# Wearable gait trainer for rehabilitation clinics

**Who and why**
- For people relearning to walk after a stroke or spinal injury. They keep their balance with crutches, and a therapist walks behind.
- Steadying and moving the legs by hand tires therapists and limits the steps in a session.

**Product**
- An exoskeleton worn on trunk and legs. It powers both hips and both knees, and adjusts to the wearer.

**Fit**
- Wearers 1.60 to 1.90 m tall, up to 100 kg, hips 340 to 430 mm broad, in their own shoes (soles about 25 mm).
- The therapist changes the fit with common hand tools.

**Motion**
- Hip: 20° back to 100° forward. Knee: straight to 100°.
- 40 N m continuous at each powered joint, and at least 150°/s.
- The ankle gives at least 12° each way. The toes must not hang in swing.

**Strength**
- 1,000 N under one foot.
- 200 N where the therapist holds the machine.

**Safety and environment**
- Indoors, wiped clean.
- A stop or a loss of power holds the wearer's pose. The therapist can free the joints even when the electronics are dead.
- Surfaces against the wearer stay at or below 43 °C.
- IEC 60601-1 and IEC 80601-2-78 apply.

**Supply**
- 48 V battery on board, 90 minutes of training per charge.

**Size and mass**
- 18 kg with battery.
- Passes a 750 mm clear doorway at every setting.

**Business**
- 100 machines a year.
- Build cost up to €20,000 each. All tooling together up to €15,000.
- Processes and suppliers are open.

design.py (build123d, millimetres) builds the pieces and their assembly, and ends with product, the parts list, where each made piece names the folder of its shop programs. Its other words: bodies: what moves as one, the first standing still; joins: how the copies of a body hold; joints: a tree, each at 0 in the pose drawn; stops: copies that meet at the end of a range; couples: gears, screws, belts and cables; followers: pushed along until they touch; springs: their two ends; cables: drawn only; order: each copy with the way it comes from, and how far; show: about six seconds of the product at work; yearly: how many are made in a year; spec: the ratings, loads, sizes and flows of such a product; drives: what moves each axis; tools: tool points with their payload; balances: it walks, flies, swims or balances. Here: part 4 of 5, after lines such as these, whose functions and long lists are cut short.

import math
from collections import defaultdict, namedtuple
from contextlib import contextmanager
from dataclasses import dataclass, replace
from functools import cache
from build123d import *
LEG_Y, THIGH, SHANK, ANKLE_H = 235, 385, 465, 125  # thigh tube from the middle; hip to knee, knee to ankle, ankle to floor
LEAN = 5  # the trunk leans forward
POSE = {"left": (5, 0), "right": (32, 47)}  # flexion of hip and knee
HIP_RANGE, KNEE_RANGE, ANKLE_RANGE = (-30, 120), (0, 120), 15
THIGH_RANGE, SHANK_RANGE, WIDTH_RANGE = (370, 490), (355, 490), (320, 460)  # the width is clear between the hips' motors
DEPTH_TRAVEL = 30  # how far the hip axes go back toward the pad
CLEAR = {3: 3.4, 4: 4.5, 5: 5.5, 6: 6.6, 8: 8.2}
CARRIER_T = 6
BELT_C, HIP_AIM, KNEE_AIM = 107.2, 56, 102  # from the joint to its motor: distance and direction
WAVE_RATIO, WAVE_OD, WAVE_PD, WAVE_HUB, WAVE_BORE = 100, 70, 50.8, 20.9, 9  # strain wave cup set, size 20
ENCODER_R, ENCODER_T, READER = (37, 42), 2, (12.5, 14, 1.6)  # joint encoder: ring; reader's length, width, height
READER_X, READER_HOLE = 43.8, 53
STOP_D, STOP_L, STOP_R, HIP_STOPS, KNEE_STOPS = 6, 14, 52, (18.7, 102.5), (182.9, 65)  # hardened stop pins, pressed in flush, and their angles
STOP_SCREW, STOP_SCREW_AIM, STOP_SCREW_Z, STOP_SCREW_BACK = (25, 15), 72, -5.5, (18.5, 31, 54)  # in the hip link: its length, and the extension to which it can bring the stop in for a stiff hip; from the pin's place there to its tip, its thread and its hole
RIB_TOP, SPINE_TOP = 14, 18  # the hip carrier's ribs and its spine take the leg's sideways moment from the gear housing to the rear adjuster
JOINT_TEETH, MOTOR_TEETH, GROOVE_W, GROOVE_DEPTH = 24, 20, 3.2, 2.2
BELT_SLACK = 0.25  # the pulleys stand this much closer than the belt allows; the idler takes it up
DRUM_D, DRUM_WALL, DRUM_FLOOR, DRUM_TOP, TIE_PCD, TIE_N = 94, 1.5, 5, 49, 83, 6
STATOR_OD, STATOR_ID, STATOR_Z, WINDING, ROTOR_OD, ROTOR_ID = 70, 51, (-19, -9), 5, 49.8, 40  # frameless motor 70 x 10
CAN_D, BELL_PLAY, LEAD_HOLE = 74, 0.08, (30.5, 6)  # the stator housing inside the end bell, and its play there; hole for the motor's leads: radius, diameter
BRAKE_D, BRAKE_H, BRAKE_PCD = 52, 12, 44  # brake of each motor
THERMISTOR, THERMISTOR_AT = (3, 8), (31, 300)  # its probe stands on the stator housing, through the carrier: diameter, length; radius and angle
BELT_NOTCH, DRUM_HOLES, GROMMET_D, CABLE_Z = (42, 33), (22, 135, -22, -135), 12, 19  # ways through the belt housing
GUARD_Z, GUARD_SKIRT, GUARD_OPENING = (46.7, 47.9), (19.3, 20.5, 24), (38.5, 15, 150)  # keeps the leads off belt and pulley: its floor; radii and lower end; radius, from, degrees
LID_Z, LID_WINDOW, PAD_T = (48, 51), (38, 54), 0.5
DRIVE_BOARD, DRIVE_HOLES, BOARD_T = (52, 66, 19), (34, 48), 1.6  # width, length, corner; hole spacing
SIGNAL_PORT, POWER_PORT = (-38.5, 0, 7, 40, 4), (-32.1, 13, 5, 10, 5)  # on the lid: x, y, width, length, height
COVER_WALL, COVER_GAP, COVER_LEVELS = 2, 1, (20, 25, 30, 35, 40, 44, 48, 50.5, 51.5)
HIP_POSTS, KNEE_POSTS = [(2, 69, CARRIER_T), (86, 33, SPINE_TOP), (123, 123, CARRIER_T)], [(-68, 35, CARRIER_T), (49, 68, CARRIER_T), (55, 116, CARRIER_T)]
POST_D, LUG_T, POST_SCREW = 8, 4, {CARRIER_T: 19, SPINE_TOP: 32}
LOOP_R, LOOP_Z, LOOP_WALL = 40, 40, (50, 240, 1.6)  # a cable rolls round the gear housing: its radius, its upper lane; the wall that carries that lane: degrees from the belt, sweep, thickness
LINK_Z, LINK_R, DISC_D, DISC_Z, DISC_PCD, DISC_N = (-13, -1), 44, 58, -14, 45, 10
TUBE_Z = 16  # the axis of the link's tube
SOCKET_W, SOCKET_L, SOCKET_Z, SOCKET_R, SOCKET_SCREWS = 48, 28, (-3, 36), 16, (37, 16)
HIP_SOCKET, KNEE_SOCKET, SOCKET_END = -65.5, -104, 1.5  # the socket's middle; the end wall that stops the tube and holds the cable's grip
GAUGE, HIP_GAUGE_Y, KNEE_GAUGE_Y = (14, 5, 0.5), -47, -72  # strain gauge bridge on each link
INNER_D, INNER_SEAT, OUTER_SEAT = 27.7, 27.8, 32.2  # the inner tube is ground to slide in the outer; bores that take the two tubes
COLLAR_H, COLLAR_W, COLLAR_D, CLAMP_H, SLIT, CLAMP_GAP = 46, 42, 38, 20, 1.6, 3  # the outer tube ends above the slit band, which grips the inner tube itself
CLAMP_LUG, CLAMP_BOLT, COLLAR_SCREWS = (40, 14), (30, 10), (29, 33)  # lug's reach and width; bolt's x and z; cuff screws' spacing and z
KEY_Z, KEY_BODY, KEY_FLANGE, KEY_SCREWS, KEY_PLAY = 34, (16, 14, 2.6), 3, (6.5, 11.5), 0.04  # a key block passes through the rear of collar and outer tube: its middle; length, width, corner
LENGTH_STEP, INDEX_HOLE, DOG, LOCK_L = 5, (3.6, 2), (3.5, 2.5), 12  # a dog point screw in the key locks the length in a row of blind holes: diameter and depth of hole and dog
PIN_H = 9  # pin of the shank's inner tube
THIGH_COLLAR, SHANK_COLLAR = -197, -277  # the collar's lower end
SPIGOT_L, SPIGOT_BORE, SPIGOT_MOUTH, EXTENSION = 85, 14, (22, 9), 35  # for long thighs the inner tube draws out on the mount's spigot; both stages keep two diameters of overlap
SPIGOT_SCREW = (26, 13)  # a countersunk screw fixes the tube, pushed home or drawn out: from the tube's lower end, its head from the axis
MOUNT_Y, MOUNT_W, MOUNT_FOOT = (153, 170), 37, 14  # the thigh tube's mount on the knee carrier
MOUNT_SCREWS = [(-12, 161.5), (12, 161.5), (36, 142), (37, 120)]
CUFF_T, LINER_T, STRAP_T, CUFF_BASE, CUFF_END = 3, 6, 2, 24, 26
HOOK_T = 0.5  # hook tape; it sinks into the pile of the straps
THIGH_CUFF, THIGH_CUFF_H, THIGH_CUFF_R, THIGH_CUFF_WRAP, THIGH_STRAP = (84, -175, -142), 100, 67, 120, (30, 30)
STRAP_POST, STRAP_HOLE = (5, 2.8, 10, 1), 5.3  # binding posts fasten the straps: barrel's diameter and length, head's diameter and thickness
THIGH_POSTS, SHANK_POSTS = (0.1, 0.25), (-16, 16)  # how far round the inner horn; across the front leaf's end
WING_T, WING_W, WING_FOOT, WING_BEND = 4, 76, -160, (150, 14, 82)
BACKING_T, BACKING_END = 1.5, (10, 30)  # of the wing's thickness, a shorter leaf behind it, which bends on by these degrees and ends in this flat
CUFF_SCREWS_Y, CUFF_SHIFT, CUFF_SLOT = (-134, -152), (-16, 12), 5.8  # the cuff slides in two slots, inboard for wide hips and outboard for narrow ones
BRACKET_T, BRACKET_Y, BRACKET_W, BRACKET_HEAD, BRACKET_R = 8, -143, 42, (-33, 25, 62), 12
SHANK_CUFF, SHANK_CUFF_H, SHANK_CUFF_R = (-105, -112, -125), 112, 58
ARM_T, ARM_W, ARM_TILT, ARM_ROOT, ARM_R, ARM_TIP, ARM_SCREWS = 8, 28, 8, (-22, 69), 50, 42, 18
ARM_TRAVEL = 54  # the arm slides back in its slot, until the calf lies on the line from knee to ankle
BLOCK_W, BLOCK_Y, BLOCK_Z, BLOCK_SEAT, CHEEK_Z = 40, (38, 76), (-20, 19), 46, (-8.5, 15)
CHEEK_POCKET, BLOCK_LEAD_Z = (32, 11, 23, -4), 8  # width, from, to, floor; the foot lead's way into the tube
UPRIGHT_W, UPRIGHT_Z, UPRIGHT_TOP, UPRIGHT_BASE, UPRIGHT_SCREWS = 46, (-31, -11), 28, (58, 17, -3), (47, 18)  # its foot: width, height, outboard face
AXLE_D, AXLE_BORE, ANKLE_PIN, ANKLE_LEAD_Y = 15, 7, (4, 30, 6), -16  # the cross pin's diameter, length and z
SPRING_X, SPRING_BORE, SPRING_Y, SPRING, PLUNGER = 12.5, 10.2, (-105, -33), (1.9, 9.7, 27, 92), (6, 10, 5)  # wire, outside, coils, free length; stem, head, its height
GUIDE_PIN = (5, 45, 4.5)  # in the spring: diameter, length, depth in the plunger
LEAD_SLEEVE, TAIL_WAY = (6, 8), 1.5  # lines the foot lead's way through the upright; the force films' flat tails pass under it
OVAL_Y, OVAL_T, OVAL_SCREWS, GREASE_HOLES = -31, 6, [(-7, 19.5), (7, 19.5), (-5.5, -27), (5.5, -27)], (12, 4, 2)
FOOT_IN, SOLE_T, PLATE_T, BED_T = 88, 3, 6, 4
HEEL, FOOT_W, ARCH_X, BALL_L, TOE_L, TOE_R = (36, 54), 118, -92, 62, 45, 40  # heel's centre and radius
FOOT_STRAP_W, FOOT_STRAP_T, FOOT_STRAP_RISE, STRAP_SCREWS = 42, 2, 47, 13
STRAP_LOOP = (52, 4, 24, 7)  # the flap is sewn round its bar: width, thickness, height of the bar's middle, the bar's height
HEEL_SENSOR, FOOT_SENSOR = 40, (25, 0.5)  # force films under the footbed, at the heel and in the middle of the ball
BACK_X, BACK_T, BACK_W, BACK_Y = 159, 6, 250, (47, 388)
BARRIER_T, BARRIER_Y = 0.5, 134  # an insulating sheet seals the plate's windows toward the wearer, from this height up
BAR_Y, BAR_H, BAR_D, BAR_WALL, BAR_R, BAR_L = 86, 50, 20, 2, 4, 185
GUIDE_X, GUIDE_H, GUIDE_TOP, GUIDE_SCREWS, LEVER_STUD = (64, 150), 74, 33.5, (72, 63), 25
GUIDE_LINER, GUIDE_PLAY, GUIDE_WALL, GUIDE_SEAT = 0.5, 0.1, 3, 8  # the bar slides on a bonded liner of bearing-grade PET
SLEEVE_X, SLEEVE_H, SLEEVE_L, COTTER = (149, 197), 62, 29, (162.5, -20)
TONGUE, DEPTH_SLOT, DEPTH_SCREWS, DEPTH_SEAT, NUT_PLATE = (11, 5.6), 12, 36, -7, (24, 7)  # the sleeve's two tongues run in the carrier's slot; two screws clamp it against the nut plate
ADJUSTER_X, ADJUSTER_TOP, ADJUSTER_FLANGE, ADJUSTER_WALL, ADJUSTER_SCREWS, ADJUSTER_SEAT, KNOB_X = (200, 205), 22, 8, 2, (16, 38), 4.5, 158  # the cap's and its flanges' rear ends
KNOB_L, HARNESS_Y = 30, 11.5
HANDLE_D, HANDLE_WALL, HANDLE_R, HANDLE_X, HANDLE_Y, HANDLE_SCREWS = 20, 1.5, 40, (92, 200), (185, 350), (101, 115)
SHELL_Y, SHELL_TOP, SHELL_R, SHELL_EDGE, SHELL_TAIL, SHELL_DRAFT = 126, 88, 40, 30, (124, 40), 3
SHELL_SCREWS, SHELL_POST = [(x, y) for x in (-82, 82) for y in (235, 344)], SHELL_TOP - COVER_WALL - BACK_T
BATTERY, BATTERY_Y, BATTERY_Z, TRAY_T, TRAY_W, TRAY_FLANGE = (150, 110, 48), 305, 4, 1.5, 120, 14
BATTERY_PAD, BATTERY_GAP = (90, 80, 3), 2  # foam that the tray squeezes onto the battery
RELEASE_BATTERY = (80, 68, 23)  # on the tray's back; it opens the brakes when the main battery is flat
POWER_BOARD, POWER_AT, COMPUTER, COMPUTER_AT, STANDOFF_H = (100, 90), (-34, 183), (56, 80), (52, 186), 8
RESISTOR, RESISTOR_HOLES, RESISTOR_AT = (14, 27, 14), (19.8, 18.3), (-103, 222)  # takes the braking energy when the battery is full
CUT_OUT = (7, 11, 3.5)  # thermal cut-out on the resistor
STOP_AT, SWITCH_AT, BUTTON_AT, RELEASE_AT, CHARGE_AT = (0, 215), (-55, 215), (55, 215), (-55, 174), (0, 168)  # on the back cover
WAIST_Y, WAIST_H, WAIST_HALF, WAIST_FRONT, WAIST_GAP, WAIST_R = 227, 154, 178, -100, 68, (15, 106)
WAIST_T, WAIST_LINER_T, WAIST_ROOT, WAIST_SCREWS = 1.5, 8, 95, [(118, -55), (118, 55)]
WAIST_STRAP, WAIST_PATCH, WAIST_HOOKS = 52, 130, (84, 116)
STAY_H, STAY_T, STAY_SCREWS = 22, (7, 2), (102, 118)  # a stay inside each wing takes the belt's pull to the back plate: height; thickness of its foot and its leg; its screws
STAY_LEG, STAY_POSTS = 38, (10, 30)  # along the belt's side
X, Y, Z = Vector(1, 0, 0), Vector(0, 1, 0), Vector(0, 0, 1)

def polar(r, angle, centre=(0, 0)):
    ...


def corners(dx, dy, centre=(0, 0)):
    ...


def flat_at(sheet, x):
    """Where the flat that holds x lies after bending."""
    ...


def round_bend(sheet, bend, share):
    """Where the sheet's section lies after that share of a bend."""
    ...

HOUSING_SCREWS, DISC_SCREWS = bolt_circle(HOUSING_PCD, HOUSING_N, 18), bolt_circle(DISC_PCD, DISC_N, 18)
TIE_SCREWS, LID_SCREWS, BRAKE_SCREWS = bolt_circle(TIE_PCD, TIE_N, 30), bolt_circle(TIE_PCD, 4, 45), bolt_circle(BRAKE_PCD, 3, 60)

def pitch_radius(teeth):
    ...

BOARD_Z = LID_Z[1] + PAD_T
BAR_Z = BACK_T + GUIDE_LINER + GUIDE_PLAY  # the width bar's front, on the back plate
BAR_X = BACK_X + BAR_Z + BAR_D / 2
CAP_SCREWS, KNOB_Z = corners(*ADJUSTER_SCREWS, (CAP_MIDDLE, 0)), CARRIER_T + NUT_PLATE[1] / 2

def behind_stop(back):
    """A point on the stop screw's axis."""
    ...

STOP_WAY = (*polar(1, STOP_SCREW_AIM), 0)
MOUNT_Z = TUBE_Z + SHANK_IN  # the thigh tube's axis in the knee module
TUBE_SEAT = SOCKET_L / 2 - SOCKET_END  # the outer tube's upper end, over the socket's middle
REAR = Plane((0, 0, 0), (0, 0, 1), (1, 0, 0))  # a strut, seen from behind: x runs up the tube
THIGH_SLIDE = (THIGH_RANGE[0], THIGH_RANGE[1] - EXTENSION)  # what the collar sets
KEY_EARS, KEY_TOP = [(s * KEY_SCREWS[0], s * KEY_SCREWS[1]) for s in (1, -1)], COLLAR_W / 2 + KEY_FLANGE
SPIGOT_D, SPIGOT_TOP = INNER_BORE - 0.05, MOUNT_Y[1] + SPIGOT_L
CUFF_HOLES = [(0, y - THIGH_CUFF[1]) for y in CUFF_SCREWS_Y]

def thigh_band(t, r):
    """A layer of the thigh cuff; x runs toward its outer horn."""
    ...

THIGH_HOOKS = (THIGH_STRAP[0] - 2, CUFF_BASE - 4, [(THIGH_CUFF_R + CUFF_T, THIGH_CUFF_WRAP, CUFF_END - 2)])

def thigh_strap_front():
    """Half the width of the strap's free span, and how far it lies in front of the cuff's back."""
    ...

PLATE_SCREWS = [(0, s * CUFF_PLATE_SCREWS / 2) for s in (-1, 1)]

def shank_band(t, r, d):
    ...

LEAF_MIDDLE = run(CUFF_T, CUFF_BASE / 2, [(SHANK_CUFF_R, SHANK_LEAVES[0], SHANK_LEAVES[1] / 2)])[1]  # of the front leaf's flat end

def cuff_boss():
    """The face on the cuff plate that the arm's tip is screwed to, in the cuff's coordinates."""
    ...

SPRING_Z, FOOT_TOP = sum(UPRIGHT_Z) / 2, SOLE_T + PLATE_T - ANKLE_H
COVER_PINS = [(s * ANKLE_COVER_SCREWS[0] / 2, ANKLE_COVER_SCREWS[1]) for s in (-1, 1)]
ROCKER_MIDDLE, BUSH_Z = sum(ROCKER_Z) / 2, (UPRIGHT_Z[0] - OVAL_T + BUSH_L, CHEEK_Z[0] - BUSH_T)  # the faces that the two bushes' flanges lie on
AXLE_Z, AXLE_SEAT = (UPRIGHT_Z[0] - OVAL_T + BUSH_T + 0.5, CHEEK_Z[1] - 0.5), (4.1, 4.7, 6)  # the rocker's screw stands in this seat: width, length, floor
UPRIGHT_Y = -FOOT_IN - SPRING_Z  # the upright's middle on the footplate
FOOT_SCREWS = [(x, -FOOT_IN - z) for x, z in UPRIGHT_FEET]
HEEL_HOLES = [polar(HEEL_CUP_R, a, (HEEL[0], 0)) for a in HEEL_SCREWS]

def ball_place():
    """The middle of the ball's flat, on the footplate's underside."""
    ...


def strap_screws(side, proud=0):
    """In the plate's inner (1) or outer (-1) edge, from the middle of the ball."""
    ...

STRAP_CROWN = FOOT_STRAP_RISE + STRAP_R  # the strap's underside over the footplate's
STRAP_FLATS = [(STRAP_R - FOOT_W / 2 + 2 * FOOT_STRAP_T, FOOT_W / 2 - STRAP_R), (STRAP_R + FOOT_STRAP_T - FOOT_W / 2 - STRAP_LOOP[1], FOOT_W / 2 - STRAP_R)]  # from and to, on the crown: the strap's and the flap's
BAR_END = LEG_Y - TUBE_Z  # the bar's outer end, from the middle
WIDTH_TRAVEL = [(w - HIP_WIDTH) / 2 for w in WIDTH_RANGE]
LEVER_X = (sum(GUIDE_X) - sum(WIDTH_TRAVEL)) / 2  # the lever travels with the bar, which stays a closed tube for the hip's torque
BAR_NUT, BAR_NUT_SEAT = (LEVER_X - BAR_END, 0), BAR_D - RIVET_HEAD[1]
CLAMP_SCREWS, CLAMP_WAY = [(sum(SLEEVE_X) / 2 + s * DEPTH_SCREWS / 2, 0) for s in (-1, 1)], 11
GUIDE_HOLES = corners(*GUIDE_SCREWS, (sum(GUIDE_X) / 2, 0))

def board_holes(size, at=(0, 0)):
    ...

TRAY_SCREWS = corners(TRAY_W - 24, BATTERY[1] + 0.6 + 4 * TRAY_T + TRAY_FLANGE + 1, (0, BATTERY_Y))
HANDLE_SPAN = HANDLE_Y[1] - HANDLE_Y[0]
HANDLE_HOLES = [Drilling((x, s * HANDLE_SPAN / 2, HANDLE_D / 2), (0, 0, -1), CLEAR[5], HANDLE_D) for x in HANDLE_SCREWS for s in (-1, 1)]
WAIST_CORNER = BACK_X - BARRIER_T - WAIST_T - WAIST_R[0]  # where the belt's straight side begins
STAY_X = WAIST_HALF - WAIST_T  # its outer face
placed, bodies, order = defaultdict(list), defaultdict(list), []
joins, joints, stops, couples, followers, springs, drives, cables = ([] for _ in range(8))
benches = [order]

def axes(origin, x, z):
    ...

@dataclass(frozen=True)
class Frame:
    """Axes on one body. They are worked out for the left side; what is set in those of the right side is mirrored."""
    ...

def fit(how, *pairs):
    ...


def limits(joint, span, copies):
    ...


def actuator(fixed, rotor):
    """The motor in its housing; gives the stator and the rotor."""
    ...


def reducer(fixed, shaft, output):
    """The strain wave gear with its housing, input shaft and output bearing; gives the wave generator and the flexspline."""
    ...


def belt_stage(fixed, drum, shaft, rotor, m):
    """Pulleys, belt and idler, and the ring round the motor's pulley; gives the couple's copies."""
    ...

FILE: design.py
def drive_electronics(lid):
    """One unit serves all four joints, the same way up. It is plugged in before it is screwed down."""
    lid.put("Belt guard", Z, flip=True)
    with lid.aside("lid", Z):
        deck = lid.put("Drum lid", flip=True)
        (lid * Pos(0, 0, LID_Z[1])).put("Thermal pad", Z, flip=True)
        (lid * Pos(0, 0, BOARD_Z)).put("Drive board", Z, flip=True)
        for piece, (x, y, *_) in (("Signal port", SIGNAL_PORT), ("Power port", POWER_PORT)):
            (lid * Pos(lid.hand * x, y, LID_Z[1])).put(piece, Z, glue=deck)
        lid.put("Actuator cap", Z, flip=True)
        lid.screw("Tapping screw 2.2x13", corners(*DRIVE_HOLES), -Z, z=LID_Z[0])
    lid.screw("Cap screw M3x50", LID_SCREWS, z=LID_Z[1])


def strut(output, m):
    """The socket, outer tube and clamping collar on a link; gives the collar's axes, and the collar."""
    socket = (output * Pos(0, m.socket)).put("Tube socket", Z, flip=True)
    output.screw("Sunk screw M5x20", corners(*SOCKET_SCREWS, (0, m.socket)), -Z, z=LINK_Z[0])
    fit("press", (output.screw(m.grip, [(0, m.socket + SOCKET_L / 2, TUBE_Z)], Y, 7)[0], socket))
    along = output * Pos(0, 0, TUBE_Z) * Rot(-90, 0, 0)
    tube = (along * Pos(0, 0, m.socket + TUBE_SEAT)).put(f"{m.strut} outer tube", -Z, glue=socket)
    output.screw("Cap screw M4x10", [(0, m.socket, LINK_Z[0] + 4.5)], -Z)
    clamp = along * Pos(0, 0, m.collar)
    collar = clamp.put("Length collar", -Z, glue=tube)
    (clamp * axes((CLAMP_BOLT[0], -CLAMP_LUG[1] / 2, CLAMP_BOLT[1]), X, -Y)).put("Cam lever", Z)
    clamp.screw("Lock nut M5", [(CLAMP_BOLT[0], CLAMP_LUG[1] / 2, CLAMP_BOLT[1])], Y)
    return clamp, collar


def along_tube(frame, y, z):
    return frame * Pos(0, y, z) * Rot(-90, 0, 0)


LOCK_TURNS = 13 * 360  # takes a lock screw off its thread


def telescope(name, clamp, collar, slider, inner, length, span):
    """The key, which pins collar and outer tube and stands in the inner tube's keyways, its lock screw, and the slide that they guide, stop and lock, and that the collar clamps."""
    rear = clamp * Pos(0, 0, KEY_Z) * Location(REAR)
    key = rear.put("Strut key", Z, 20)
    rear.screw("Sunk screw M3x8", [(u, clamp.hand * v) for u, v in KEY_EARS], z=KEY_TOP, travel=20)
    lock = (rear * Pos(0, 0, INNER_D / 2 - INDEX_HOLE[1] + LOCK_L)).on(f"{name} lock")
    lock.put("Lock screw", Z, 20)
    unlocked = {rear.joint(f"{name} lock", "screw", lock, Z, pitch=0.8, range=[0, LOCK_TURNS], comes_out=True): LOCK_TURNS, f"{clamp.side} hip": 45}  # set with the foot off the floor
    travel = [end - length for end in span]
    limits(clamp.joint(name, "slide", slider, -Z, range=travel, holds_by=[collar, inner], after=unlocked), travel, [[key, inner]] * 2)


Module = namedtuple("Module", "name aim stops posts span flexion link socket collar gauge strut grip ways deck")
HIP = Module("hip", HIP_AIM, HIP_STOPS, HIP_POSTS, HIP_RANGE, -Z, "thigh", HIP_SOCKET, THIGH_COLLAR, HIP_GAUGE_Y, "Thigh", "Thigh harness grip", ("Lead grommet", "Harness grip", "Thigh harness grip"), RIB_TOP)
KNEE = Module("knee", KNEE_AIM, KNEE_STOPS, KNEE_POSTS, KNEE_RANGE, Z, "shank", KNEE_SOCKET, SHANK_COLLAR, KNEE_GAUGE_Y, "Shank", "Lead grip", ("Lead grommet", "Thigh harness grip"), CARRIER_T)
JOINT_TORQUE, JOINT_PEAK = 40, 82
JOINT_SPEED = 3500 * 6 * MOTOR_TEETH / JOINT_TEETH / WAVE_RATIO


def powered_joint(fixed, m, angle):
    """A hip or knee without its covers; gives the link's axes, and the collar with its axes."""
    along, motor = fixed * Rot(0, 0, m.aim), fixed * Pos(*polar(BELT_C, m.aim))
    output = (fixed * Rot(0, 0, m.flexion.Z * angle)).on(m.link)
    shaft, can = along.on(f"{m.name} input"), motor * Rot(0, 0, 90)
    rotor = (motor * Rot(0, 0, m.aim - math.degrees(BELT_SLACK / pitch_radius(MOTOR_TEETH)))).on(f"{m.name} rotor")
    base = fixed.put(fixed.handed(f"{m.name} carrier"))
    pins = [(fixed * Pos(*polar(STOP_R, a), CARRIER_T - STOP_L)).put("Stop pin", -Z, press=base) for a in m.stops]
    (along * Pos(READER_X, 0, 0)).put("Encoder reader", -Z, glue=base)
    (along * Pos(READER_HOLE, 0, m.deck)).put("Rib grommet" if m is HIP else "Sensor lead grommet", Z, press=base)
    stator, magnets = actuator(can, rotor)
    (can * Pos(LEAD_HOLE[0], 0, DRUM_FLOOR)).put("Motor lead grommet", Z, press=base)
    (motor * Pos(*polar(*THERMISTOR_AT))).put("Thermistor", Z, glue=base)
    plug, cup = reducer(along, shaft, output)
    fixed.put("Lip seal", -Z, press=base)  # up to the bearing's outer ring
    can.step([can.lay("Brake"), rotor.lay("Brake disc")], Z)
    can.screw("Cap screw M3x16", BRAKE_SCREWS, z=DRUM_FLOOR + BRAKE_H)
    belt = belt_stage(along, motor * Rot(0, 0, m.aim + 180), shaft, rotor, m)
    drive_electronics(motor)
    with output.aside("link", -Z):
        lever = output.put(fixed.handed(f"{m.name} link"))
        (output * Pos(0, 0, LINK_Z[1] - ENCODER_T)).put("Encoder ring", Z, glue=lever)
        (output * Pos(0, m.gauge, LINK_Z[1])).put("Strain gauge", Z, glue=lever)
        if m is HIP:
            output.screw("Set screw M5x25", [behind_stop(STOP_SCREW_BACK[0] + STOP_SCREW[0])], -Vector(STOP_WAY), 35)
        clamp = strut(output, m)
    output.screw("Sunk screw M4x10", DISC_SCREWS, -Z, z=DISC_Z)
    span = [end - angle for end in m.span]
    joint = fixed.joint(m.name, "hinge", output, m.flexion, range=span)
    limits(joint, span, [[lever, pin] for pin in pins])
    fast, faster = fixed.joint(f"{m.name} input", "hinge", shaft, m.flexion), motor.joint(f"{m.name} rotor", "hinge", rotor, m.flexion)
    couples.extend([{"follows": fast, "drive": joint, "ratio": -WAVE_RATIO, "between": [plug, cup], "unit": True}, {"follows": faster, "drive": fast, **belt}])
    drives.append({"joint": joint, "by": [stator, magnets], "rated": JOINT_TORQUE, "peak": JOINT_PEAK, "speed": JOINT_SPEED, "brake": True})
    return output, clamp


def cover(fixed, m):
    fixed.put(fixed.handed(f"{m.name} cover"), Z)
    for x, y, z in m.posts:
        fixed.screw(f"Tapping screw 2.9x{POST_SCREW[z]}", [(x, y, 0)], -Z)


def shoe(foot):
    """The footplate's layers, heel cup and strap, on an upright that is already there."""
    deck = foot * Pos(0, 0, SOLE_T)
    top, ball = deck * Pos(0, 0, PLATE_T), deck * ball_place()

    def over_crown(flat, height):
        return ball * axes((0, sum(flat) / 2, STRAP_CROWN + height), Y, -Z)

    with foot.aside("plate", -Z):
        base = deck.put(foot.handed("footplate"))
        for place in (top * Pos(HEEL_SENSOR, 0), ball * Pos(0, 0, PLATE_T)):
            place.put("Force film", Z, glue=base)
        top.put("Footbed", Z, glue=base)
        top.put("Heel cup", Z)
        deck.screw("Tapping screw 2.9x16", HEEL_HOLES, -Z, z=0)
        strap = over_crown(STRAP_FLATS[0], FOOT_STRAP_T).put("Foot strap", -Z)
        ball.screw("Button screw M3x8", strap_screws(1, FOOT_STRAP_T), Y)
        over_crown(STRAP_FLATS[0], FOOT_STRAP_T + HOOK_T).put("Foot hook tape", -Z, sew=strap)
        loop = (ball * axes((0, -FOOT_W / 2, 0), X, -Y)).put("Strap loop", Z, flip=True)
        ball.screw("Button screw M3x10", strap_screws(-1, STRAP_LOOP[1]), -Y)
        benches[-1].append({"put": [flap := over_crown(STRAP_FLATS[1], 2 * FOOT_STRAP_T).lay("Strap flap")], "in_place": "threaded"})  # its pile closes on the hook tape
        fit("sew", (flap, loop))
    deck.screw("Sunk screw M5x16", FOOT_SCREWS, -Z, z=0)
    foot.put(foot.handed("sole"), -Z, glue=base)


def ankle(block):
    """The sprung ankle and the foot below the shank's inner tube; gives that tube and the foot's axes."""
    upright = block.on("foot")
    foot = upright * Pos(0, -ANKLE_H, -FOOT_IN) * Rot(-90, 0, 0)
    cheek = block.put("Ankle block", flip=True)
    (block * axes((0, ANKLE_LEAD_Y, CHEEK_Z[0]), X, -Z)).put("Ankle grommet", Z, press=cheek)
    tube = along_tube(block, BLOCK_SEAT, 0).put("Shank inner tube", Z, glue=cheek)
    block.screw("Set screw M4x6", [(0, BLOCK_SEAT + PIN_H, -INNER_D / 2 - 4)], -Z)
    block.put("Ankle cover", Z, flip=True)
    block.screw("Tapping screw 2.9x16", COVER_PINS, -Z, z=CHEEK_Z[1] - 10)
    with upright.aside("with upright", -Z):
        post = upright.put("Ankle upright", flip=True)
        (upright * Pos(0, 0, BUSH_Z[1])).put("Ankle bush", Z, press=post)
        (upright * axes((0, FOOT_TOP + TAIL_WAY, SPRING_Z), X, Y)).put("Cable sleeve", -Z, 100, glue=post)
        rocker = block.put("Ankle rocker", -Z, flip=True)
        axle = block.put("Ankle axle", Z, flip=True)
        block.screw("Set screw M4x6", [(0, AXLE_SEAT[2] + 6, ROCKER_MIDDLE)], Y)
        with upright.aside("side plate", -Z):
            oval = upright.put("Ankle plate", flip=True)
            (upright * Pos(0, 0, BUSH_Z[0])).put("Ankle bush", Z, press=oval)
        upright.screw("Sunk screw M3x10", OVAL_SCREWS, -Z, z=UPRIGHT_Z[0] - OVAL_T)
        for name, x in (("front", -SPRING_X), ("rear", SPRING_X)):
            bore = upright * Pos(x, 0, SPRING_Z) * Rot(-90, 0, 0)
            slider = (bore * Pos(0, 0, SPRING_Y[1])).on(f"{name} plunger")
            with slider.aside("with pin", -Z, 130):
                plunger = slider.put("Ankle plunger")
                (slider * Pos(0, 0, GUIDE_PIN[2] - GUIDE_PIN[1])).put("Guide pin", -Z, glue=plunger)
            coil = (bore * Pos(0, 0, SPRING_Y[0])).put("Ankle spring", -Z, 100)
            bore.screw("Set screw M12x10", [(0, 0, SPRING_Y[0] - 10)], -Z)
            slide = bore.joint(f"{name} plunger", "slide", slider, Z, range=[-4.5, 0])
            followers.append({"joint": slide, "between": [plunger, rocker], "toward": 1})
            springs.append({"copy": coil, "from": [bore.body, bore.at(0, 0, SPRING_Y[0])], "to": [slider.body, slider.at(0, 0, 0)]})
        shoe(foot)
    dowel = (block * axes((ANKLE_PIN[1] / 2, 0, ANKLE_PIN[2]), -Z, X)).put("Cross pin", Z, press=cheek)
    fit("press", (dowel, axle))
    span = [-ANKLE_RANGE, ANKLE_RANGE]
    limits(block.joint("ankle", "hinge", upright, -Z, range=span, holds_by=[plunger, rocker], after={f"{block.side} knee": 45}), span, [[post, cheek]] * 2)  # with the foot off the floor
    return tube, foot


def thigh_cuff(thigh):
    bracket = (thigh * Pos(0, BRACKET_Y, -COLLAR_W / 2) * Rot(180, 0, 0)).put("Thigh bracket", Z)
    thigh.screw("Sunk screw M5x16", [(s * COLLAR_SCREWS[0] / 2, THIGH_COLLAR + COLLAR_SCREWS[1]) for s in (-1, 1)], -Z, z=-COLLAR_W / 2 - BRACKET_T)
    cuff, back = (thigh * Pos(THIGH_CUFF) * Rot(0, -90, 0)).on("thigh cuff"), -WING_T - BRACKET_T
    with cuff.aside("with wing", Z):
        shell = cuff.put("Thigh cuff")
        fit("glue", *((nut, shell) for nut in cuff.screw("Tee nut M5", CUFF_HOLES, z=CUFF_T, travel=30)))
        anchors = [cuff * round_bend(horn := thigh_band(CUFF_T, THIGH_CUFF_R), horn.bends[1], share) for share in THIGH_POSTS]
        for anchor in anchors:
            (anchor * Pos(0, 0, CUFF_T + THIGH_CUFF_R - math.sqrt(THIGH_CUFF_R ** 2 - STRAP_POST[2] ** 2 / 4))).put("Strap post", Z, 20, glue=shell)
        (cuff * Pos(0, 0, CUFF_T)).put("Thigh liner", -Y, 110, glue=shell)
        (cuff * Pos((CUFF_BASE - THIGH_HOOKS[1]) / 2, 0, -HOOK_T)).put("Thigh hook tape", -Y, 80, glue=shell)
        (cuff * Pos(0, 0, thigh_strap_front()[1] + STRAP_T) * Rot(0, 180, 0)).put("Thigh strap", -Y, 80)  # its pile closes on the hook tape
        for anchor in anchors:
            anchor.screw("Strap screw M4x6", [(0, 0, -STRAP_T)], -Z, 20)
        root = cuff * axes((0, WING_FOOT - THIGH_CUFF[1], 0), Y, -Z)
        wing = root.put("Seat wing", Z, glue=shell)
        backing = (root * Pos(0, 0, WING_T - BACKING_T)).put("Wing backing", Z, glue=wing)
    cuff.screw("Washer M5", CUFF_HOLES, -Z, z=back)
    screws = cuff.screw("Button screw M5x16", CUFF_HOLES, -Z, z=back - 1)
    limits(thigh.joint("cuff", "slide", cuff, Z, range=list(CUFF_SHIFT), holds_by=[backing, bracket]), CUFF_SHIFT, [[screws[0], bracket]] * 2)


def shank_cuff(link):
    seat = link * axes((0, KNEE_SOCKET, LINK_Z[0]), polar(1, 180 + ARM_TILT), -Z)
    arm, points = seat.on("shank cuff"), [(s * ARM_SCREWS / 2, 0) for s in (-1, 1)]
    bar = arm.put("Shank arm", Z)
    seat.screw("Washer M5", points, z=ARM_T, travel=30)
    screws = seat.screw("Hex screw M5x16", points, z=ARM_T + 1, travel=30)  # a spanner reaches them behind the cuff
    limits(seat.joint("shank cuff", "slide", arm, -X, range=[0, ARM_TRAVEL], holds_by=[bar, f"{link.handed('knee link')}-1"]), (0, ARM_TRAVEL), [[screw, bar] for screw in screws])
    cuff = (link * Pos(0, 0, MOUNT_Z) * Pos(SHANK_CUFF) * Rot(0, 90, 0)).on("shank cuff")
    leaf, points = cuff * flat_at(shank_band(CUFF_T, SHANK_CUFF_R, CLEAR[5]), LEAF_MIDDLE), [(LEAF_MIDDLE, y) for y in SHANK_POSTS]
    rear = cuff * axes((0, 0, 2 * (SHANK_CUFF_R + CUFF_T)), X, -Z)
    with cuff.aside("cuff", X, 100):
        backing = cuff.put("Cuff plate", flip=True)
        (cuff * cuff_boss()).put("Insert M6", Z, press=backing)  # the inserts are knurled, and set hot
        fit("press", *((insert, backing) for insert in cuff.screw("Insert M5", PLATE_SCREWS, z=0)))
        shell = cuff.put("Shank cuff", Z)
        cuff.screw("Large washer M5", PLATE_SCREWS, z=CUFF_T, travel=30)
        cuff.screw("Button screw M5x10", PLATE_SCREWS, z=CUFF_T + 1, travel=30)
        (rear * Pos(0, 0, -HOOK_T)).put("Shank hook tape", Y, 100, glue=shell)
        fit("glue", *((post, shell) for post in leaf.screw("Strap post", points, -Z, 20, z=0)))
        (rear * Pos(0, 0, -STRAP_T)).put("Shank strap", Y, 100)  # its pile closes on the hook tape
        leaf.screw("Strap screw M4x6", points, z=CUFF_T + STRAP_T, travel=20)
        (cuff * Pos(0, 0, CUFF_T)).put("Shank liner", Y, 115, glue=shell)
    (cuff * cuff_boss()).screw("Washer M6", [(0, 0, ARM_T)])
    (cuff * cuff_boss()).screw("Button screw M6x16", [(0, 0, ARM_T + 1.6)])


def rear_adjuster(tail, bar):
    """The sleeve on the width bar, along which the hip carrier's tail slides to bring the drive onto the wearer's hip."""
    sleeve = tail.on("width bar")
    tongues, carrier_copy = sleeve.put(tail.handed("adjuster sleeve"), -Z, glue=bar), f"{tail.handed('hip carrier')}-1"
    nut = sleeve.put("Nut plate", Z)
    sleeve.screw("Cap screw M6x20", CLAMP_SCREWS, -Z, z=DEPTH_SEAT)
    tail.put("Adjuster cap", Z)
    tail.screw("Cap screw M4x10", CAP_SCREWS, z=ADJUSTER_TOP - ADJUSTER_SEAT)
    tail.screw("Thumb screw", [(KNOB_X, NUT_PLATE[0] / 2 + KNOB_L, KNOB_Z)], Y)  # holds the setting on the nut plate's edge until the two screws are tight
    limits(sleeve.joint("depth", "slide", tail, X, range=[0, DEPTH_TRAVEL], holds_by=[nut, carrier_copy], after={f"{tail.side} hip": 45}), (0, DEPTH_TRAVEL), [[tongues, carrier_copy]] * 2)


def leg(hip, bar):
    """A whole leg, from the sleeve for the width bar down to the sole; gives the axes that its cables run in."""
    thigh, clamp = powered_joint(hip, HIP, POSE[hip.side][0])
    hip.put(hip.handed("hip shell"), Z, 80)
    cover(hip, HIP)
    rear_adjuster(hip * Pos(0, BAR_Y), bar)
    knee = (thigh * Pos(0, -THIGH, TUBE_Z - MOUNT_Z)).on("knee module")
    sleeve = along_tube(knee, MOUNT_Y[1], MOUNT_Z).on("thigh tube")
    with knee.aside("with shank", -Y, 200):
        shank, low_clamp = powered_joint(knee, KNEE, POSE[hip.side][1])
        knee.put(knee.handed("knee shell"), Z, 100)
        mount = knee.put(knee.handed("thigh mount"), Z)
        knee.screw("Sunk screw M5x12", MOUNT_SCREWS, -Z, z=0)
        inner = sleeve.put("Thigh inner tube", Z, 100)
        key = sleeve.put("Spigot key", -X, 20, press=inner)
        head = (sleeve * axes((0, -SPIGOT_SCREW[1], SPIGOT_SCREW[0]), X, -Y)).on("knee module")
        screw = (lock := head.on("extension screw")).put("Sunk screw M4x6", Z, 20)
        cover(knee, KNEE)
        block = (shank * Pos(0, -SHANK, TUBE_Z)).on("ankle block")
        with block.aside("with foot", -Y, 150):
            low_inner, foot = ankle(block)
        telescope("shank length", *low_clamp, block, low_inner, SHANK, SHANK_RANGE)
        shank_cuff(shank)
    telescope("thigh length", *clamp, sleeve, inner, THIGH, THIGH_SLIDE)
    drawn_out, turns = {f"{hip.side} hip": 90 + LEAN - POSE[hip.side][0], f"{hip.side} thigh length lock": LOCK_TURNS, f"{hip.side} thigh length": THIGH_SLIDE[1] - THIGH}, 11 * 360  # set with the frame seated; the screw is then clear of the collar
    unscrewed = drawn_out | {head.joint("extension screw", "screw", lock, Z, pitch=0.7, range=[0, turns], comes_out=True, after=drawn_out): turns}
    limits(sleeve.joint("thigh extension", "slide", knee, -Z, range=[0, EXTENSION], holds_by=[screw, inner], after=unscrewed), (0, EXTENSION), [[key, mount]] * 2)
    thigh_cuff(thigh * Pos(0, 0, TUBE_Z))
    return thigh, knee, shank, block, foot


SIDE_BY_SIDE = {f"right {joint}": a - b for joint, a, b in zip(("hip", "knee"), *POSE.values())} | {f"{side} cuff": CUFF_SHIFT[1] for side in POSE}  # as the frame stands for narrow hips


def pelvis_side(pelvis):
    """A handle, a width bar in its guide, and the leg on it."""
    flank = pelvis * axes((BACK_X, 0, 0), Z, X)  # y runs down
    grip = flank * Pos(0, -sum(HANDLE_Y) / 2, BACK_T + HANDLE_D / 2)
    with grip.aside(f"{pelvis.side} handle", Z):
        tube = grip.put("Handle")
        for s in (-1, 1):
            (grip * axes((HANDLE_X[0], s * HANDLE_SPAN / 2, 0), Z, X)).put("Handle plug", -Z, glue=tube)
    grip.screw("Cap screw M5x25", [h.at for h in HANDLE_HOLES])
    guide, slide = flank * Pos(0, -BAR_Y), (pelvis * Pos(0, 0, BAR_END)).on("width bar")
    with guide.aside(f"{pelvis.side} guide", Z):
        block = guide.put("Bar guide")
        (guide * axes((sum(GUIDE_X) / 2, 0, BACK_T), Y, Z)).put("Guide liner", -Z, glue=block)
    guide.screw("Cap screw M5x25", GUIDE_HOLES, z=GUIDE_TOP - GUIDE_SEAT)
    end, clamp = (guide * Pos(BAR_END, 0, BAR_Z)).on("width bar"), (guide * Pos(LEVER_X, 0, GUIDE_TOP)).on("width bar")
    with end.aside("with nut", X, 200):
        bar = end.put("Width bar")
        (end * Pos(*BAR_NUT, BAR_NUT_SEAT)).put("Rivet nut M6", Z, crimp=bar)
    washer = clamp.put("Washer M6", Z)
    lever = (clamp * Pos(0, 0, 1.6) * Rot(0, 0, 90)).put("Clamping lever", Z)  # it draws the bar against the guide's roof
    hip = slide.on("hip module")
    with hip.aside("with leg", Z):
        frames = leg(hip, bar)
    slide.screw("Cap screw M8x65", [(COTTER[0], BAR_Y - SLEEVE_H / 2, COTTER[1])], -Y, 80)
    limits(guide.joint("width", "slide", slide, X, range=WIDTH_TRAVEL, holds_by=[washer, block], after=SIDE_BY_SIDE), WIDTH_TRAVEL, [[lever, block]] * 2)
    return slide, hip, *frames


def back_electronics(back):
    for piece, size, at in (("Power board", POWER_BOARD, POWER_AT), ("Computer", COMPUTER, COMPUTER_AT)):
        back.screw("Standoff", board_holes(size, at), z=BACK_T)
        (back * Pos(*at, BACK_T + STANDOFF_H)).put(piece, Z)
        back.screw("Button screw M3x6", board_holes(size, at), z=BACK_T + STANDOFF_H + BOARD_T)
    resistor = (back * Pos(*RESISTOR_AT, BACK_T)).put("Brake resistor", Z)
    back.screw("Button screw M3x6", corners(*RESISTOR_HOLES, RESISTOR_AT)[::2], z=BACK_T + 2)
    (back * Pos(*RESISTOR_AT, BACK_T + RESISTOR[2])).put("Thermal cut-out", Z, glue=resistor)
    pack = (back * Pos(0, BATTERY_Y, BATTERY_Z)).put("Battery", Z)
    (back * Pos(0, BATTERY_Y, BATTERY_Z + BATTERY[2])).put("Battery pad", Z, glue=pack)
    tray = (back * axes((0, BATTERY_Y, BATTERY_Z + BATTERY[2] + BATTERY_GAP + TRAY_T), Y, -Z)).put("Battery tray", -Z)
    back.screw("Button screw M4x6", TRAY_SCREWS, z=BACK_T + TRAY_T)
    (back * Pos(0, BATTERY_Y, BATTERY_Z + BATTERY[2] + BATTERY_GAP + TRAY_T)).put("Release battery", Z, glue=tray)


def back_cover(back):
    back.screw("Cover post", SHELL_SCREWS, travel=100, z=BACK_T)
    with back.aside("cover", Z):
        back.put("Back cover")
        for piece, points, nut in (("Emergency stop", [STOP_AT], "Panel nut M16"), ("Power switch", [SWITCH_AT], "Panel nut M16"), ("Push button", [BUTTON_AT], "Panel nut M16"), ("Key switch", [RELEASE_AT], "Panel nut M16"), ("Charge socket", [CHARGE_AT], "Panel nut M8")):
            back.screw(piece, points, z=SHELL_TOP)
            back.screw(nut, points, -Z, z=SHELL_TOP - COVER_WALL)
    back.screw("Button screw M4x8", SHELL_SCREWS, z=SHELL_TOP)


def stay_posts(z):
    return [(WAIST_CORNER - along, WAIST_Y, z) for along in STAY_POSTS]

def belt_side(pelvis):
    root = pelvis * Pos(BACK_X - BARRIER_T, WAIST_Y, WAIST_ROOT) * Rot(0, -90, 0)
    with root.aside(f"{pelvis.side} belt wing", Z, 300):
        wing = root.put("Belt wing")
        stay = (root * axes((-WAIST_ROOT, 0, WAIST_T), X, -pelvis.hand * Y)).put("Belt stay", Z, 100, glue=wing)
        fit("glue", *((post, stay) for post in pelvis.screw("Strap post", stay_posts(STAY_X - STAY_T[1]), -Z, 20)))
        (pelvis * axes((WAIST_CORNER, WAIST_Y, STAY_X), -X, -Z)).put("Belt liner", Y, 160, glue=wing)
        if pelvis.side == "left":
            pelvis.screw("Strap screw M4x4", stay_posts(WAIST_HALF), travel=20)
            (pelvis * Pos(WAIST_CORNER - STAY_LEG - WAIST_HOOKS[0] / 2, WAIST_Y, WAIST_HALF)).put("Belt hook tape", Z, glue=wing)
    root.screw("Button screw M4x8", [(x - WAIST_ROOT, y) for x, y in WAIST_SCREWS], z=WAIST_T, travel=30)
    root.screw("Sunk screw M5x14", [(x - WAIST_ROOT, 0) for x in STAY_SCREWS], z=WAIST_T + STAY_T[0], travel=30)


HIP_Z = ANKLE_H + SHANK + THIGH
PELVIS = {side: Frame("back unit", Pos(0, 0, HIP_Z) * Rot(0, -LEAN, 0) * Rot(90, 0, 0), side) for side in POSE}
BACK = PELVIS["left"] * axes((BACK_X, 0, 0), -Z, X)
back_plate = BACK.put("Back plate")
(BACK * Pos(0, 0, -BARRIER_T)).put("Back barrier", -Z, glue=back_plate)
back_electronics(BACK)
LEGS = {side: pelvis_side(pelvis) for side, pelvis in PELVIS.items()}
back_cover(BACK)
for pelvis in PELVIS.values():
    belt_side(pelvis)
(BACK * Rot(0, 180, 0)).put("Back pad", Y, 400, glue=back_plate)  # it comes off, and holds by hook and loop
(PELVIS["left"] * Pos(WAIST_FRONT - STRAP_T, WAIST_Y) * Rot(0, 90, 0)).put("Belt strap", -Z, 260)  # screwed to the right stay; its pile closes on the left wing's hook tape
PELVIS["right"].screw("Strap screw M4x6", stay_posts(WAIST_HALF + STRAP_T), travel=20)


# ================================================================ wiring
# Rails: the battery gives 48 V, 30 A to the power board, through a 30 A fuse. Its own board guards the cells, and the charge socket.
#   5 V, 3 A from the power board's converter (2 A fuse), which the power switch starts: the computer and the stop logic. It stays on after a stop.
#   48 V drives, through two switches in series and a 15 A fuse for each leg. Each switch is on only while its own contact of the emergency stop is closed, its latch is set and
#   the computer beats its watchdog. A stop, or the power coming on, clears the latches; only the push button sets them. At each start the computer closes the switches one
#   after the other, and reads the rail between them and both legs' rails: a switch that has failed shut shows as a rail that is live too soon.
#   5 V run line, 2 mA, high while both switches are on, through the stop's third contact to every drive board. When it falls, gates there turn the bridges off and let the brake
#   close, whatever the processor asks and however long a lowering joint keeps its rail up.
#   Above 57 V a chopper loads the rail between the switches with the brake resistor, through a 2 A time-lag fuse and the thermal cut-out on the resistor.
#   The trunk harness runs to the hip's drive board, the thigh harness on to the knee's. Both carry the CAN pair, the run line and the release line too.
#   48 V release, 0.5 A, from the release battery through its own fuse and the key switch: while the therapist holds the key turned, all four brakes open, after a stop, with the
#   logic dead or with the main battery flat. The main battery tops the release battery up through a diode and a current limit, to 54 V at most. The computer reads it while the
#   key is turned before a session, and keeps the drives off if it is low.
# Each drive board: three half bridges, 10 A peak, to the motor by its phase leads; the brake (48 V, 0.1 A); the rotor's encoder chip on its underside; the thermistor on the
#   stator housing, by the brake's plug, on which it cuts the torque back from 41 C; 5 V to the joint's encoder reader and the link's strain gauge, each by its own lead;
#   the two service ports on the lid, of which the power port only takes current in.
# The knee's board also reads the force films by the foot lead, on a branch of its 5 V that a short doesn't pull down.
# Every lead of a drum ends in a keyed plug under the board, and has the slack to lift the lid. Grommets and grips are split, and their holes pass the plugs.
HARNESS_D, THIGH_HARNESS_D, PHASE_D, LEAD_D, WIRE_D, TAIL_T = 5, 4, 3.6, 2.4, 1.4, 0.4
DRIVE_PADS = {"in": (10, 25), "out": (-10, 25), "phases": (0, 25.5), "encoder": (-11.7, -14), "gauge": (-3.9, -21), "foot": (3.7, -20), "brake": (12, -12.5), "signal": (-23.2, -2), "power": (-23.2, 1.2)}
POWER_PLUGS = {"battery": (-20, 37), "stop": (30, 38), "switch": (14, 38), "computer": (44, 8), "left": (-20, -37), "right": (20, -37), "resistor": (-44, 20), "release": (-44, -18), "button": (44, -21), "reserve": (2, 15)}
PLUG_Z, OVER_GUARD, GUARD_EXIT, DRUM_LANE, COIL_R = BACK_T + STANDOFF_H + BOARD_T + 9, (GUARD_Z[1] + BOARD_Z) / 2, (14, 17.5), 33, 8


def cable(d, finish, *stations):
    """A cable along straight runs between corners (axes, x, y, z), which are rounded to a little over three diameters where the runs allow."""
    points, through = [Vector(frame.at(*p)) for frame, *p in stations], []
    ways = [(b - a).normalized() for a, b in zip(points, points[1:])]
    turns = list(zip([ways[0], *ways], [*ways, ways[-1]]))
    wanted = [3.2 * d * math.tan(math.radians(come.get_angle(go)) / 2) for come, go in turns]
    share = [1, *(min(1, (b - a).length / (u + v + 0.001)) for a, b, u, v in zip(points, points[1:], wanted, wanted[1:])), 1]
    for k, (point, (frame, *_), (come, go)) in enumerate(zip(points, stations, turns)):
        for side, way in ((-1, come), (1, go)):
            at = point + way * side * wanted[k] * min(share[k:k + 2])
            if not through or math.dist(at, through[-1][1]) > 0.3:
                through.append([frame.body, [round(v, 2) for v in at], [round(v, 4) for v in way]])
    cables.append({"d": d, "finish": finish, "through": through})


def coil(frame, y, z, pitch, turns):
    """Corners of a length that is set as a spiral cord, down from y inside a strut. It gives and takes the strut's setting, and stands still in gait."""
    return [(frame, u, y - pitch * k / 4, z + v) for k in range(4 * turns + 1) for u, v in [polar(COIL_R * math.sqrt(2), 90 * k + 90)]]


def wrap(frame, r, start, end, z):
    """Corners of a run round the frame's axis."""
    count = math.ceil(abs(end - start) / 20)
    return [(frame, *polar(r + 0.6, start + (end - start) * k / count), z) for k in range(count + 1)]


def way_out(motor, m, hole, *radii, z=CABLE_Z):
    """Straight through one of the belt housing's holes."""
    return [(motor, *polar(r, m.aim + 180 + DRUM_HOLES[hole]), z) for r in radii]


def to_plug(motor, name, low):
    """A cable's last run, up behind the belt guard's skirt to its plug."""
    return [(motor, *DRIVE_PADS[name], low), (motor, *DRIVE_PADS[name], BOARD_Z)]


def to_socket(motor, name, start, z):
    """From an angle round the drum, below the belt; then up behind the guard's skirt, and over the guard to a socket."""
    x, y = motor.hand * DRIVE_PADS[name][0], DRIVE_PADS[name][1]
    s = math.copysign(1, x)
    sweep = (90 - 50 * s - start + 180) % 360 - 180
    over = [(s * GUARD_EXIT[0], GUARD_EXIT[1]), (s * 9, 9), (s * 9, y + 11), (x, y + 6), (x, y + 2)]
    return [*wrap(motor, DRUM_LANE, start + sweep / 8, start + sweep, z), (motor, *over[0], z), *((motor, *p, OVER_GUARD) for p in over)]


def rolling_loop(module, link, m, angle, come, z, inset=0):
    """From the angle come, round the gear housing in the upper lane and back in the lower one. The bend rolls half as far as the link turns, and nothing is dragged."""
    way, r = -m.flexion.Z, LOOP_R - inset / 4
    start, bend = m.aim + way * LOOP_WALL[0], 270 + way * (46 - 1.5 * inset - (angle + m.span[0]) / 2)
    return [*wrap(module, r + 2, come, start - 10 * way, z), *wrap(module, r, start + 15 * way, bend - 360 * (way < 0), LOOP_Z - inset), *wrap(link, r, bend + way * angle, 270 + 28 * way, TUBE_Z + inset)]


def wire_module(module, m, link, angle, gauge_y):
    """The leads within a module."""
    motor, along, hole, x = module * Pos(*polar(BELT_C, m.aim)), module * Rot(0, 0, m.aim), m.aim + 180 + DRUM_HOLES[0], -8.5 * m.flexion.Z
    cable(PHASE_D, "black rubber", (motor, 0, LEAD_HOLE[0], STATOR_Z[1] + WINDING), (motor, 0, LEAD_HOLE[0], 18), *to_plug(motor, "phases", 32))
    cable(WIRE_D, "red plastic", *((motor, *polar(BRAKE_D / 2 - 3, 330), z) for z in (DRUM_FLOOR + BRAKE_H, 25)), *to_socket(motor, "brake", 330, 25))
    cable(WIRE_D, "white plastic", *((motor, *polar(*THERMISTOR_AT), z) for z in (THERMISTOR[1], 13)), *((motor, *polar(THERMISTOR_AT[0], 325), z) for z in (13, 23)), *to_socket(motor, "brake", 330, 23))
    cable(WIRE_D, "grey plastic", (along, READER_X + READER[0] / 2, 0, 0.8), *((along, READER_HOLE, 0, z) for z in (0.8, CABLE_Z - 2.5)), *way_out(motor, m, 0, 52, 40, z=CABLE_Z - 2.5), *to_socket(motor, "encoder", hole, 27))
    cable(WIRE_D, "light grey plastic", *to_socket(motor, "gauge", hole, 30)[::-1], *way_out(motor, m, 0, 40, 52, z=CABLE_Z + 2.5), *rolling_loop(module, link, m, angle, m.aim - 10, CABLE_Z + 2.5, 3.5),
          (link, x, -40, CABLE_Z + 0.5), (link, x, gauge_y, CABLE_Z + 0.5), (link, x, gauge_y, 3), (link, 0.7 * x, m.gauge + math.copysign(2.5, gauge_y - m.gauge), LINK_Z[1] + 0.7))
    (sx, sy), (px, py), port, top = DRIVE_PADS["signal"], DRIVE_PADS["power"], POWER_PORT[1] - POWER_PORT[3] / 2, BOARD_Z + BOARD_T
    for d, finish, run_in_duct in ((WIRE_D, "grey plastic", [(SIGNAL_PORT[0] + SIGNAL_PORT[2] / 2, sy, top), (-30, sy, top + 1), (sx, sy, top + 1)]),
                                   (LEAD_D, "red plastic", [(POWER_PORT[0], port, top + 0.5), (POWER_PORT[0], py, top + 1.4), (px, py, top + 1.4)])):
        cable(d, finish, *((motor, motor.hand * u, v, z) for u, v, z in run_in_duct))
    return motor


def wire_leg(side, bar, hip, thigh, knee, shank, block, foot):
    flexed, s = POSE[side], -hip.hand
    upper, lower = wire_module(hip, HIP, thigh, flexed[0], -50.5), wire_module(knee, KNEE, shank, flexed[1], -60)
    x, y, height, top = POWER_AT[0] + POWER_PLUGS[side][0], POWER_AT[1] + POWER_PLUGS[side][1], BAR_Y + HARNESS_Y, SOLE_T + PLATE_T
    slack = [(BACK, x, y, 64), (BACK, x + 38, y - 3, 64), (BACK, 3 * s, 134, 22), (BACK, 3 * s, height, 17)]  # a loop for the width and depth settings
    in_bar = [(bar, BAR_X + 3, *p) for p in ((height, 20 - BAR_L), (height, -52), (BAR_Y, -20), (BAR_Y, 16))]
    cable(HARNESS_D, "black rubber", (BACK, x, y, PLUG_Z), *slack, *in_bar, (hip, 136, BAR_Y, 16), *way_out(upper, HIP, 1, 58, 34), *to_plug(upper, "in", CABLE_Z + 4))
    cable(THIGH_HARNESS_D, "black rubber", *to_plug(upper, "out", CABLE_Z + 2)[::-1], *wrap(upper, DRUM_LANE - 1, 155, 175, CABLE_Z + 1), *way_out(upper, HIP, 2, 36, 57),
          *rolling_loop(hip, thigh, HIP, flexed[0], 90, CABLE_Z + 2)[1:], (thigh, 0, -LOOP_R - 0.6, TUBE_Z), (thigh, 0, -61, TUBE_Z), *coil(thigh, -67, TUBE_Z, 4.5, 12),
          (knee, 0, SPIGOT_TOP + 2, MOUNT_Z), (knee, 0, MOUNT_Y[0] + 14, MOUNT_Z), *way_out(lower, KNEE, 1, 52, 40), *to_plug(lower, "in", CABLE_Z + 1))
    cable(LEAD_D, "light grey plastic", *to_socket(lower, "foot", KNEE.aim + 180 + DRUM_HOLES[0], 27.5)[::-1], *way_out(lower, KNEE, 0, 40, 52), *rolling_loop(knee, shank, KNEE, flexed[1], KNEE.aim - 10, CABLE_Z),
          (shank, 0, -LOOP_R - 0.6, TUBE_Z), (shank, 0, -110, TUBE_Z), *coil(block, 305, 0, 23, 10), (block, 0, BLOCK_SEAT + 10, BLOCK_LEAD_Z), (block, 0, 27, BLOCK_LEAD_Z), (block, 0, 14, 19.5), (block, 0, ANKLE_LEAD_Y, 19.5),
          (foot, 0, UPRIGHT_Y, ANKLE_H + ANKLE_LEAD_Y), (foot, 0, UPRIGHT_Y, top + 6))
    ball, lying, edge = foot * Pos(0, 0, SOLE_T) * ball_place(), top + TAIL_T / 2, FOOT_SENSOR[0] / 2 - 2
    to_heel, to_ball = [(foot, HEEL_SENSOR - 7, -edge, lying)], [(foot, -60, 0, lying), (foot, ARCH_X, 0, lying), *((ball, x, 0, PLATE_T + TAIL_T / 2) for x in (BALL_L / 2, edge))]
    for u, to_film in ((1, to_heel), (-1, to_ball)):  # the films' flat tails lie under the footbed, and plug into the lead in its sleeve
        cable(TAIL_T, "black plastic", (foot, u, UPRIGHT_Y, top + 6), (foot, u, UPRIGHT_Y, lying), (foot, u, -45, lying), *to_film)


def wire_back():
    plug = {name: (POWER_AT[0] + x, POWER_AT[1] + y) for name, (x, y) in POWER_PLUGS.items()}
    end, top = BATTERY_Y - BATTERY[1] / 2, SHELL_TOP - 34
    for dx, colour in ((-2.5, "red"), (2.5, "black")):
        cable(3, f"{colour} plastic", (BACK, -67 + dx, end, 44), (BACK, -67 + dx, end - 12, 44), (BACK, plug["battery"][0] + dx, plug["battery"][1], 44), (BACK, plug["battery"][0] + dx, plug["battery"][1], PLUG_Z))
    cable(PHASE_D, "yellow plastic", (BACK, *STOP_AT, top), (BACK, *STOP_AT, top - 7), (BACK, *plug["stop"], PLUG_Z + 7), (BACK, *plug["stop"], PLUG_Z))
    cable(HARNESS_D, "black plastic", (BACK, *plug["computer"], PLUG_Z), (BACK, *plug["computer"], 44), (BACK, COMPUTER_AT[0] - 9, COMPUTER_AT[1] + 32, 44), (BACK, COMPUTER_AT[0] - 9, COMPUTER_AT[1] + 32, PLUG_Z - 1.6))
    for at, name in ((SWITCH_AT, "switch"), (RELEASE_AT, "release"), (BUTTON_AT, "button")):
        cable(LEAD_D, "grey plastic", (BACK, *at, top + 1), (BACK, *at, top - 7), (BACK, *plug[name], PLUG_Z + 10), (BACK, *plug[name], PLUG_Z))
    (x, y), (u, v), tag_z, cut_z = plug["resistor"], RESISTOR_AT, BACK_T + RESISTOR[2] / 2 + 1, BACK_T + RESISTOR[2] + CUT_OUT[2] / 2
    near, far = (v + s * (RESISTOR[1] / 2 + 6) for s in (-1, 1))
    cable(2, "red plastic", (BACK, u, near, tag_z), (BACK, u, near, 34), (BACK, x, y + 2, 34), (BACK, x, y + 2, PLUG_Z))
    cable(2, "red plastic", (BACK, u, far, tag_z), (BACK, u, far, cut_z), (BACK, u, v + CUT_OUT[1] / 2, cut_z))  # the cut-out lies in the feed
    cable(2, "red plastic", (BACK, u, v - CUT_OUT[1] / 2, cut_z), (BACK, u, v - 13, cut_z), (BACK, u + 8, v - 13, 38), (BACK, x, y - 2, 38), (BACK, x, y - 2, PLUG_Z))
    cable(3, "black plastic", (BACK, *CHARGE_AT, SHELL_TOP - 13), (BACK, *CHARGE_AT, 58), (BACK, 67, 190, 50), (BACK, 67, end - 20, 44), (BACK, 67, end, 44))
    cable(LEAD_D, "red plastic", (BACK, plug["reserve"][0], BATTERY_Y - RELEASE_BATTERY[1] / 2, 66), (BACK, *plug["reserve"], 66), (BACK, *plug["reserve"], PLUG_Z))


wire_back()
for side, frames in LEGS.items():
    wire_leg(side, *frames)


# ================================================================ parts list
def copies(piece, shape):
    return [place * shape for place in placed[piece]]


def bought(name, material, finish, grams, **more):
    return {"bought": name, "material": material, "finish": finish, "grams": grams, **more}


def thread(male, d, pitch, z0, z1):
    return {"male": male, "d": d, "pitch": pitch, "from": [0, 0, z0], "to": [0, 0, z1]}


ALLOY, STRONG, STAINLESS = "aluminium 6061-T6", "aluminium 7075-T6", "stainless steel 303"
SILVER, BRIGHT, COPPER, GUNMETAL = (f"{colour} anodised aluminium" for colour in ("#d8d8d8", "#eeeeee", "#b07a34", "#5c5a56"))
WHITE, DARK, PALE, PADDING, WEBBING = "#f6f6f6 paint", "#9c9c9a paint", "#d9d9d9 plastic", "#979797 foam", "#d4d4d4 fabric"
MOTOR, REDUCER = "frameless servo motor kit 70 x 10, 48 V 7.2 A, 0.75 N m, 3500 rpm", "strain wave reducer kit, cup type, size 20, ratio 100, 40 N m"
ROLLERS, BRAKE = "crossed roller bearing 60 x 76 x 8, slim, 8.6 kN", "spring-applied brake 0.8 N m, 48 V 5 W, bore 12, 52 x 12, flange"
GRIP = "split push-in strain relief grommet for a 12 mm hole, grips a round cable of"
STANDARDS = {"Cap": "ISO4762", "Button": "ISO7380", "Sunk": "ISO10642", "Hex": "ISO4017", "Set": "ISO4026", "Tapping": "TAPPING"}
MADE = {
    "Back plate": (ALLOY, SILVER),
    "Back barrier": ("PET", "black plastic"),
    "Battery tray": ("aluminium 5052-H32", "aluminium"),
    "Power board": ("FR4", "green plastic"),
    "Handle": ("aluminium 6063-T6", "#f2f2f2 paint"),
    "Handle plug": (ALLOY, "aluminium"),
    "Back cover": ("ABS", "#f6f6f6 plastic"),
    "Back pad": ("foam", PADDING),
    "Belt wing": ("ABS", PALE),
    "Belt stay": (STRONG, SILVER),
    "Belt liner": ("foam", PADDING),
    "Belt strap": ("fabric", WEBBING),
    "Width bar": (ALLOY, SILVER),
    "Bar guide": (ALLOY, SILVER),
    "Guide liner": ("PET", "white plastic"),
    "Left adjuster sleeve": (ALLOY, SILVER),
    "Right adjuster sleeve": (ALLOY, SILVER),
    "Adjuster cap": (ALLOY, SILVER),
    "Nut plate": (STRONG, SILVER),
    "Left hip carrier": (STRONG, BRIGHT),
    "Right hip carrier": (STRONG, BRIGHT),
    "Left hip link": (STRONG, SILVER),
    "Right hip link": (STRONG, SILVER),
    "Left hip shell": ("PA12", DARK),
    "Right hip shell": ("PA12", DARK),
    "Left hip cover": ("PA12", WHITE),
    "Right hip cover": ("PA12", WHITE),
    "Left knee carrier": (STRONG, BRIGHT),
    "Right knee carrier": (STRONG, BRIGHT),
    "Left knee link": (STRONG, SILVER),
    "Right knee link": (STRONG, SILVER),
    "Left knee shell": ("PA12", DARK),
    "Right knee shell": ("PA12", DARK),
    "Left knee cover": ("PA12", WHITE),
    "Right knee cover": ("PA12", WHITE),
    "Gear housing": (STRONG, SILVER),
    "Output hub": (STRONG, SILVER),
    "Clamp ring": (STRONG, SILVER),
    "Input shaft": (STAINLESS, "stainless steel"),
    "Joint pulley": (STRONG, SILVER),
    "Motor pulley": (STRONG, SILVER),
    "Hip idler post": (STRONG, SILVER),
    "Knee idler post": (STRONG, SILVER),
    "Stator housing": (ALLOY, COPPER),
    "End bell": (ALLOY, GUNMETAL),
    "Rotor shaft": (STRONG, SILVER),
    "Belt housing": (ALLOY, COPPER),
    "Belt guard": ("PA12", "grey plastic"),
    "Drum lid": (ALLOY, GUNMETAL),
    "Thermal pad": ("silicone", "grey rubber"),
    "Drive board": ("FR4", "green plastic"),
    "Actuator cap": ("PA12", "#3a3836 paint"),
    "Tube socket": (ALLOY, SILVER),
    "Thigh outer tube": (ALLOY, SILVER),
    "Thigh inner tube": (ALLOY, SILVER),
    "Shank outer tube": (ALLOY, SILVER),
    "Shank inner tube": (ALLOY, SILVER),
    "Length collar": (STRONG, SILVER),
    "Strut key": (STRONG, SILVER),
    "Left thigh mount": (STRONG, SILVER),
    "Right thigh mount": (STRONG, SILVER),
    "Thigh bracket": (STRONG, SILVER),
    "Seat wing": ("ABS", PALE),
    "Wing backing": ("ABS", PALE),
    "Thigh cuff": ("ABS", PALE),
    "Thigh liner": ("foam", PADDING),
    "Thigh strap": ("fabric", WEBBING),
    "Shank arm": (STRONG, SILVER),
    "Cuff plate": ("PA12", PALE),
    "Shank cuff": ("ABS", PALE),
    "Shank liner": ("foam", PADDING),
    "Shank strap": ("fabric", "#979797 fabric"),
    "Ankle block": (STRONG, SILVER),
    "Ankle cover": ("PA12", WHITE),
    "Ankle upright": (STRONG, SILVER),
    "Ankle plate": (ALLOY, SILVER),
    "Ankle axle": ("alloy steel 42CrMo4", "nickel"),
    "Ankle rocker": (STAINLESS, "stainless steel"),
    "Ankle plunger": ("phosphor bronze", "bronze"),
    "Ankle spring": ("spring steel", "blackened steel"),
    "Left footplate": (STRONG, SILVER),
    "Right footplate": (STRONG, SILVER),
    "Left sole": ("rubber", "#4a4a4a rubber"),
    "Right sole": ("rubber", "#4a4a4a rubber"),
    "Footbed": ("foam", "#c4c4c4 foam"),
    "Heel cup": ("PA12", PALE),
    "Foot strap": ("fabric", WEBBING),
    "Strap flap": ("fabric", WEBBING),
    "Strap loop": ("PA12", PALE),
}
BOUGHT = {
    "Stator": bought(MOTOR, "laminated silicon steel", "steel", 89.2),
    "Stator windings": bought(MOTOR, "copper, potted", "copper", 102.9),
    "Rotor": bought(MOTOR, "steel ring with neodymium magnets", "nickel", 71.6),
    "Circular spline": bought(REDUCER, "cast iron", "grey steel", 130),
    "Flexspline": bought(REDUCER, "alloy steel", "bright steel", 56),
    "Wave generator": bought(REDUCER, "bearing steel", "bright steel", 84),
    "Joint bearing outer ring": bought(ROLLERS, "bearing steel", "ground steel", 48),
    "Joint bearing inner ring": bought(ROLLERS, "bearing steel", "ground steel", 45),
    "Motor bearing outer ring": {"bought": "BEARING 6801"},
    "Motor bearing inner ring": {"bought": "BEARING 6801"},
    "Input bearing outer ring": {"bought": "BEARING 688"},
    "Input bearing inner ring": {"bought": "BEARING 688"},
    "Pilot bearing outer ring": {"bought": "BEARING 686"},
    "Pilot bearing inner ring": {"bought": "BEARING 686"},
    "Idler": {"bought": "BEARING 608"},
    "Friction shim": bought("diamond-coated friction shim 32 x 16.2 x 0.15 for a size 20 cup, 8 holes", "spring steel", "nickel", 0.6),
    "Brake": bought(BRAKE, "mild steel S235", "zinc steel", 150),
    "Brake disc": bought(BRAKE, "steel hub with linings", "blackened steel", 25),
    "Timing belt": bought("timing belt round-tooth 5 mm, 9 wide, endless, 325 long, 65 teeth", "rubber CR", "black rubber", 10),
    "Lip seal": bought("rotary shaft seal 65 x 71 x 2.5, without spring, nbr", "rubber NBR", "black rubber", 2),
    "Wave washer": bought("wave spring washer for bearing 6801, 20.6 x 17 x 0.25, 1.9 free, 25 N at 1", "spring steel", "blackened steel", 0.3, flexible=True),
    "Shim": bought("shim ring 8 x 10.5 x 0.5", "spring steel", "steel", 0.2),
    "Inner ring shim": bought("shim ring 60 x 65 x 0.2, from a set of 0.1 to 0.3 in steps of 0.02", "spring steel", "steel", 0.8),
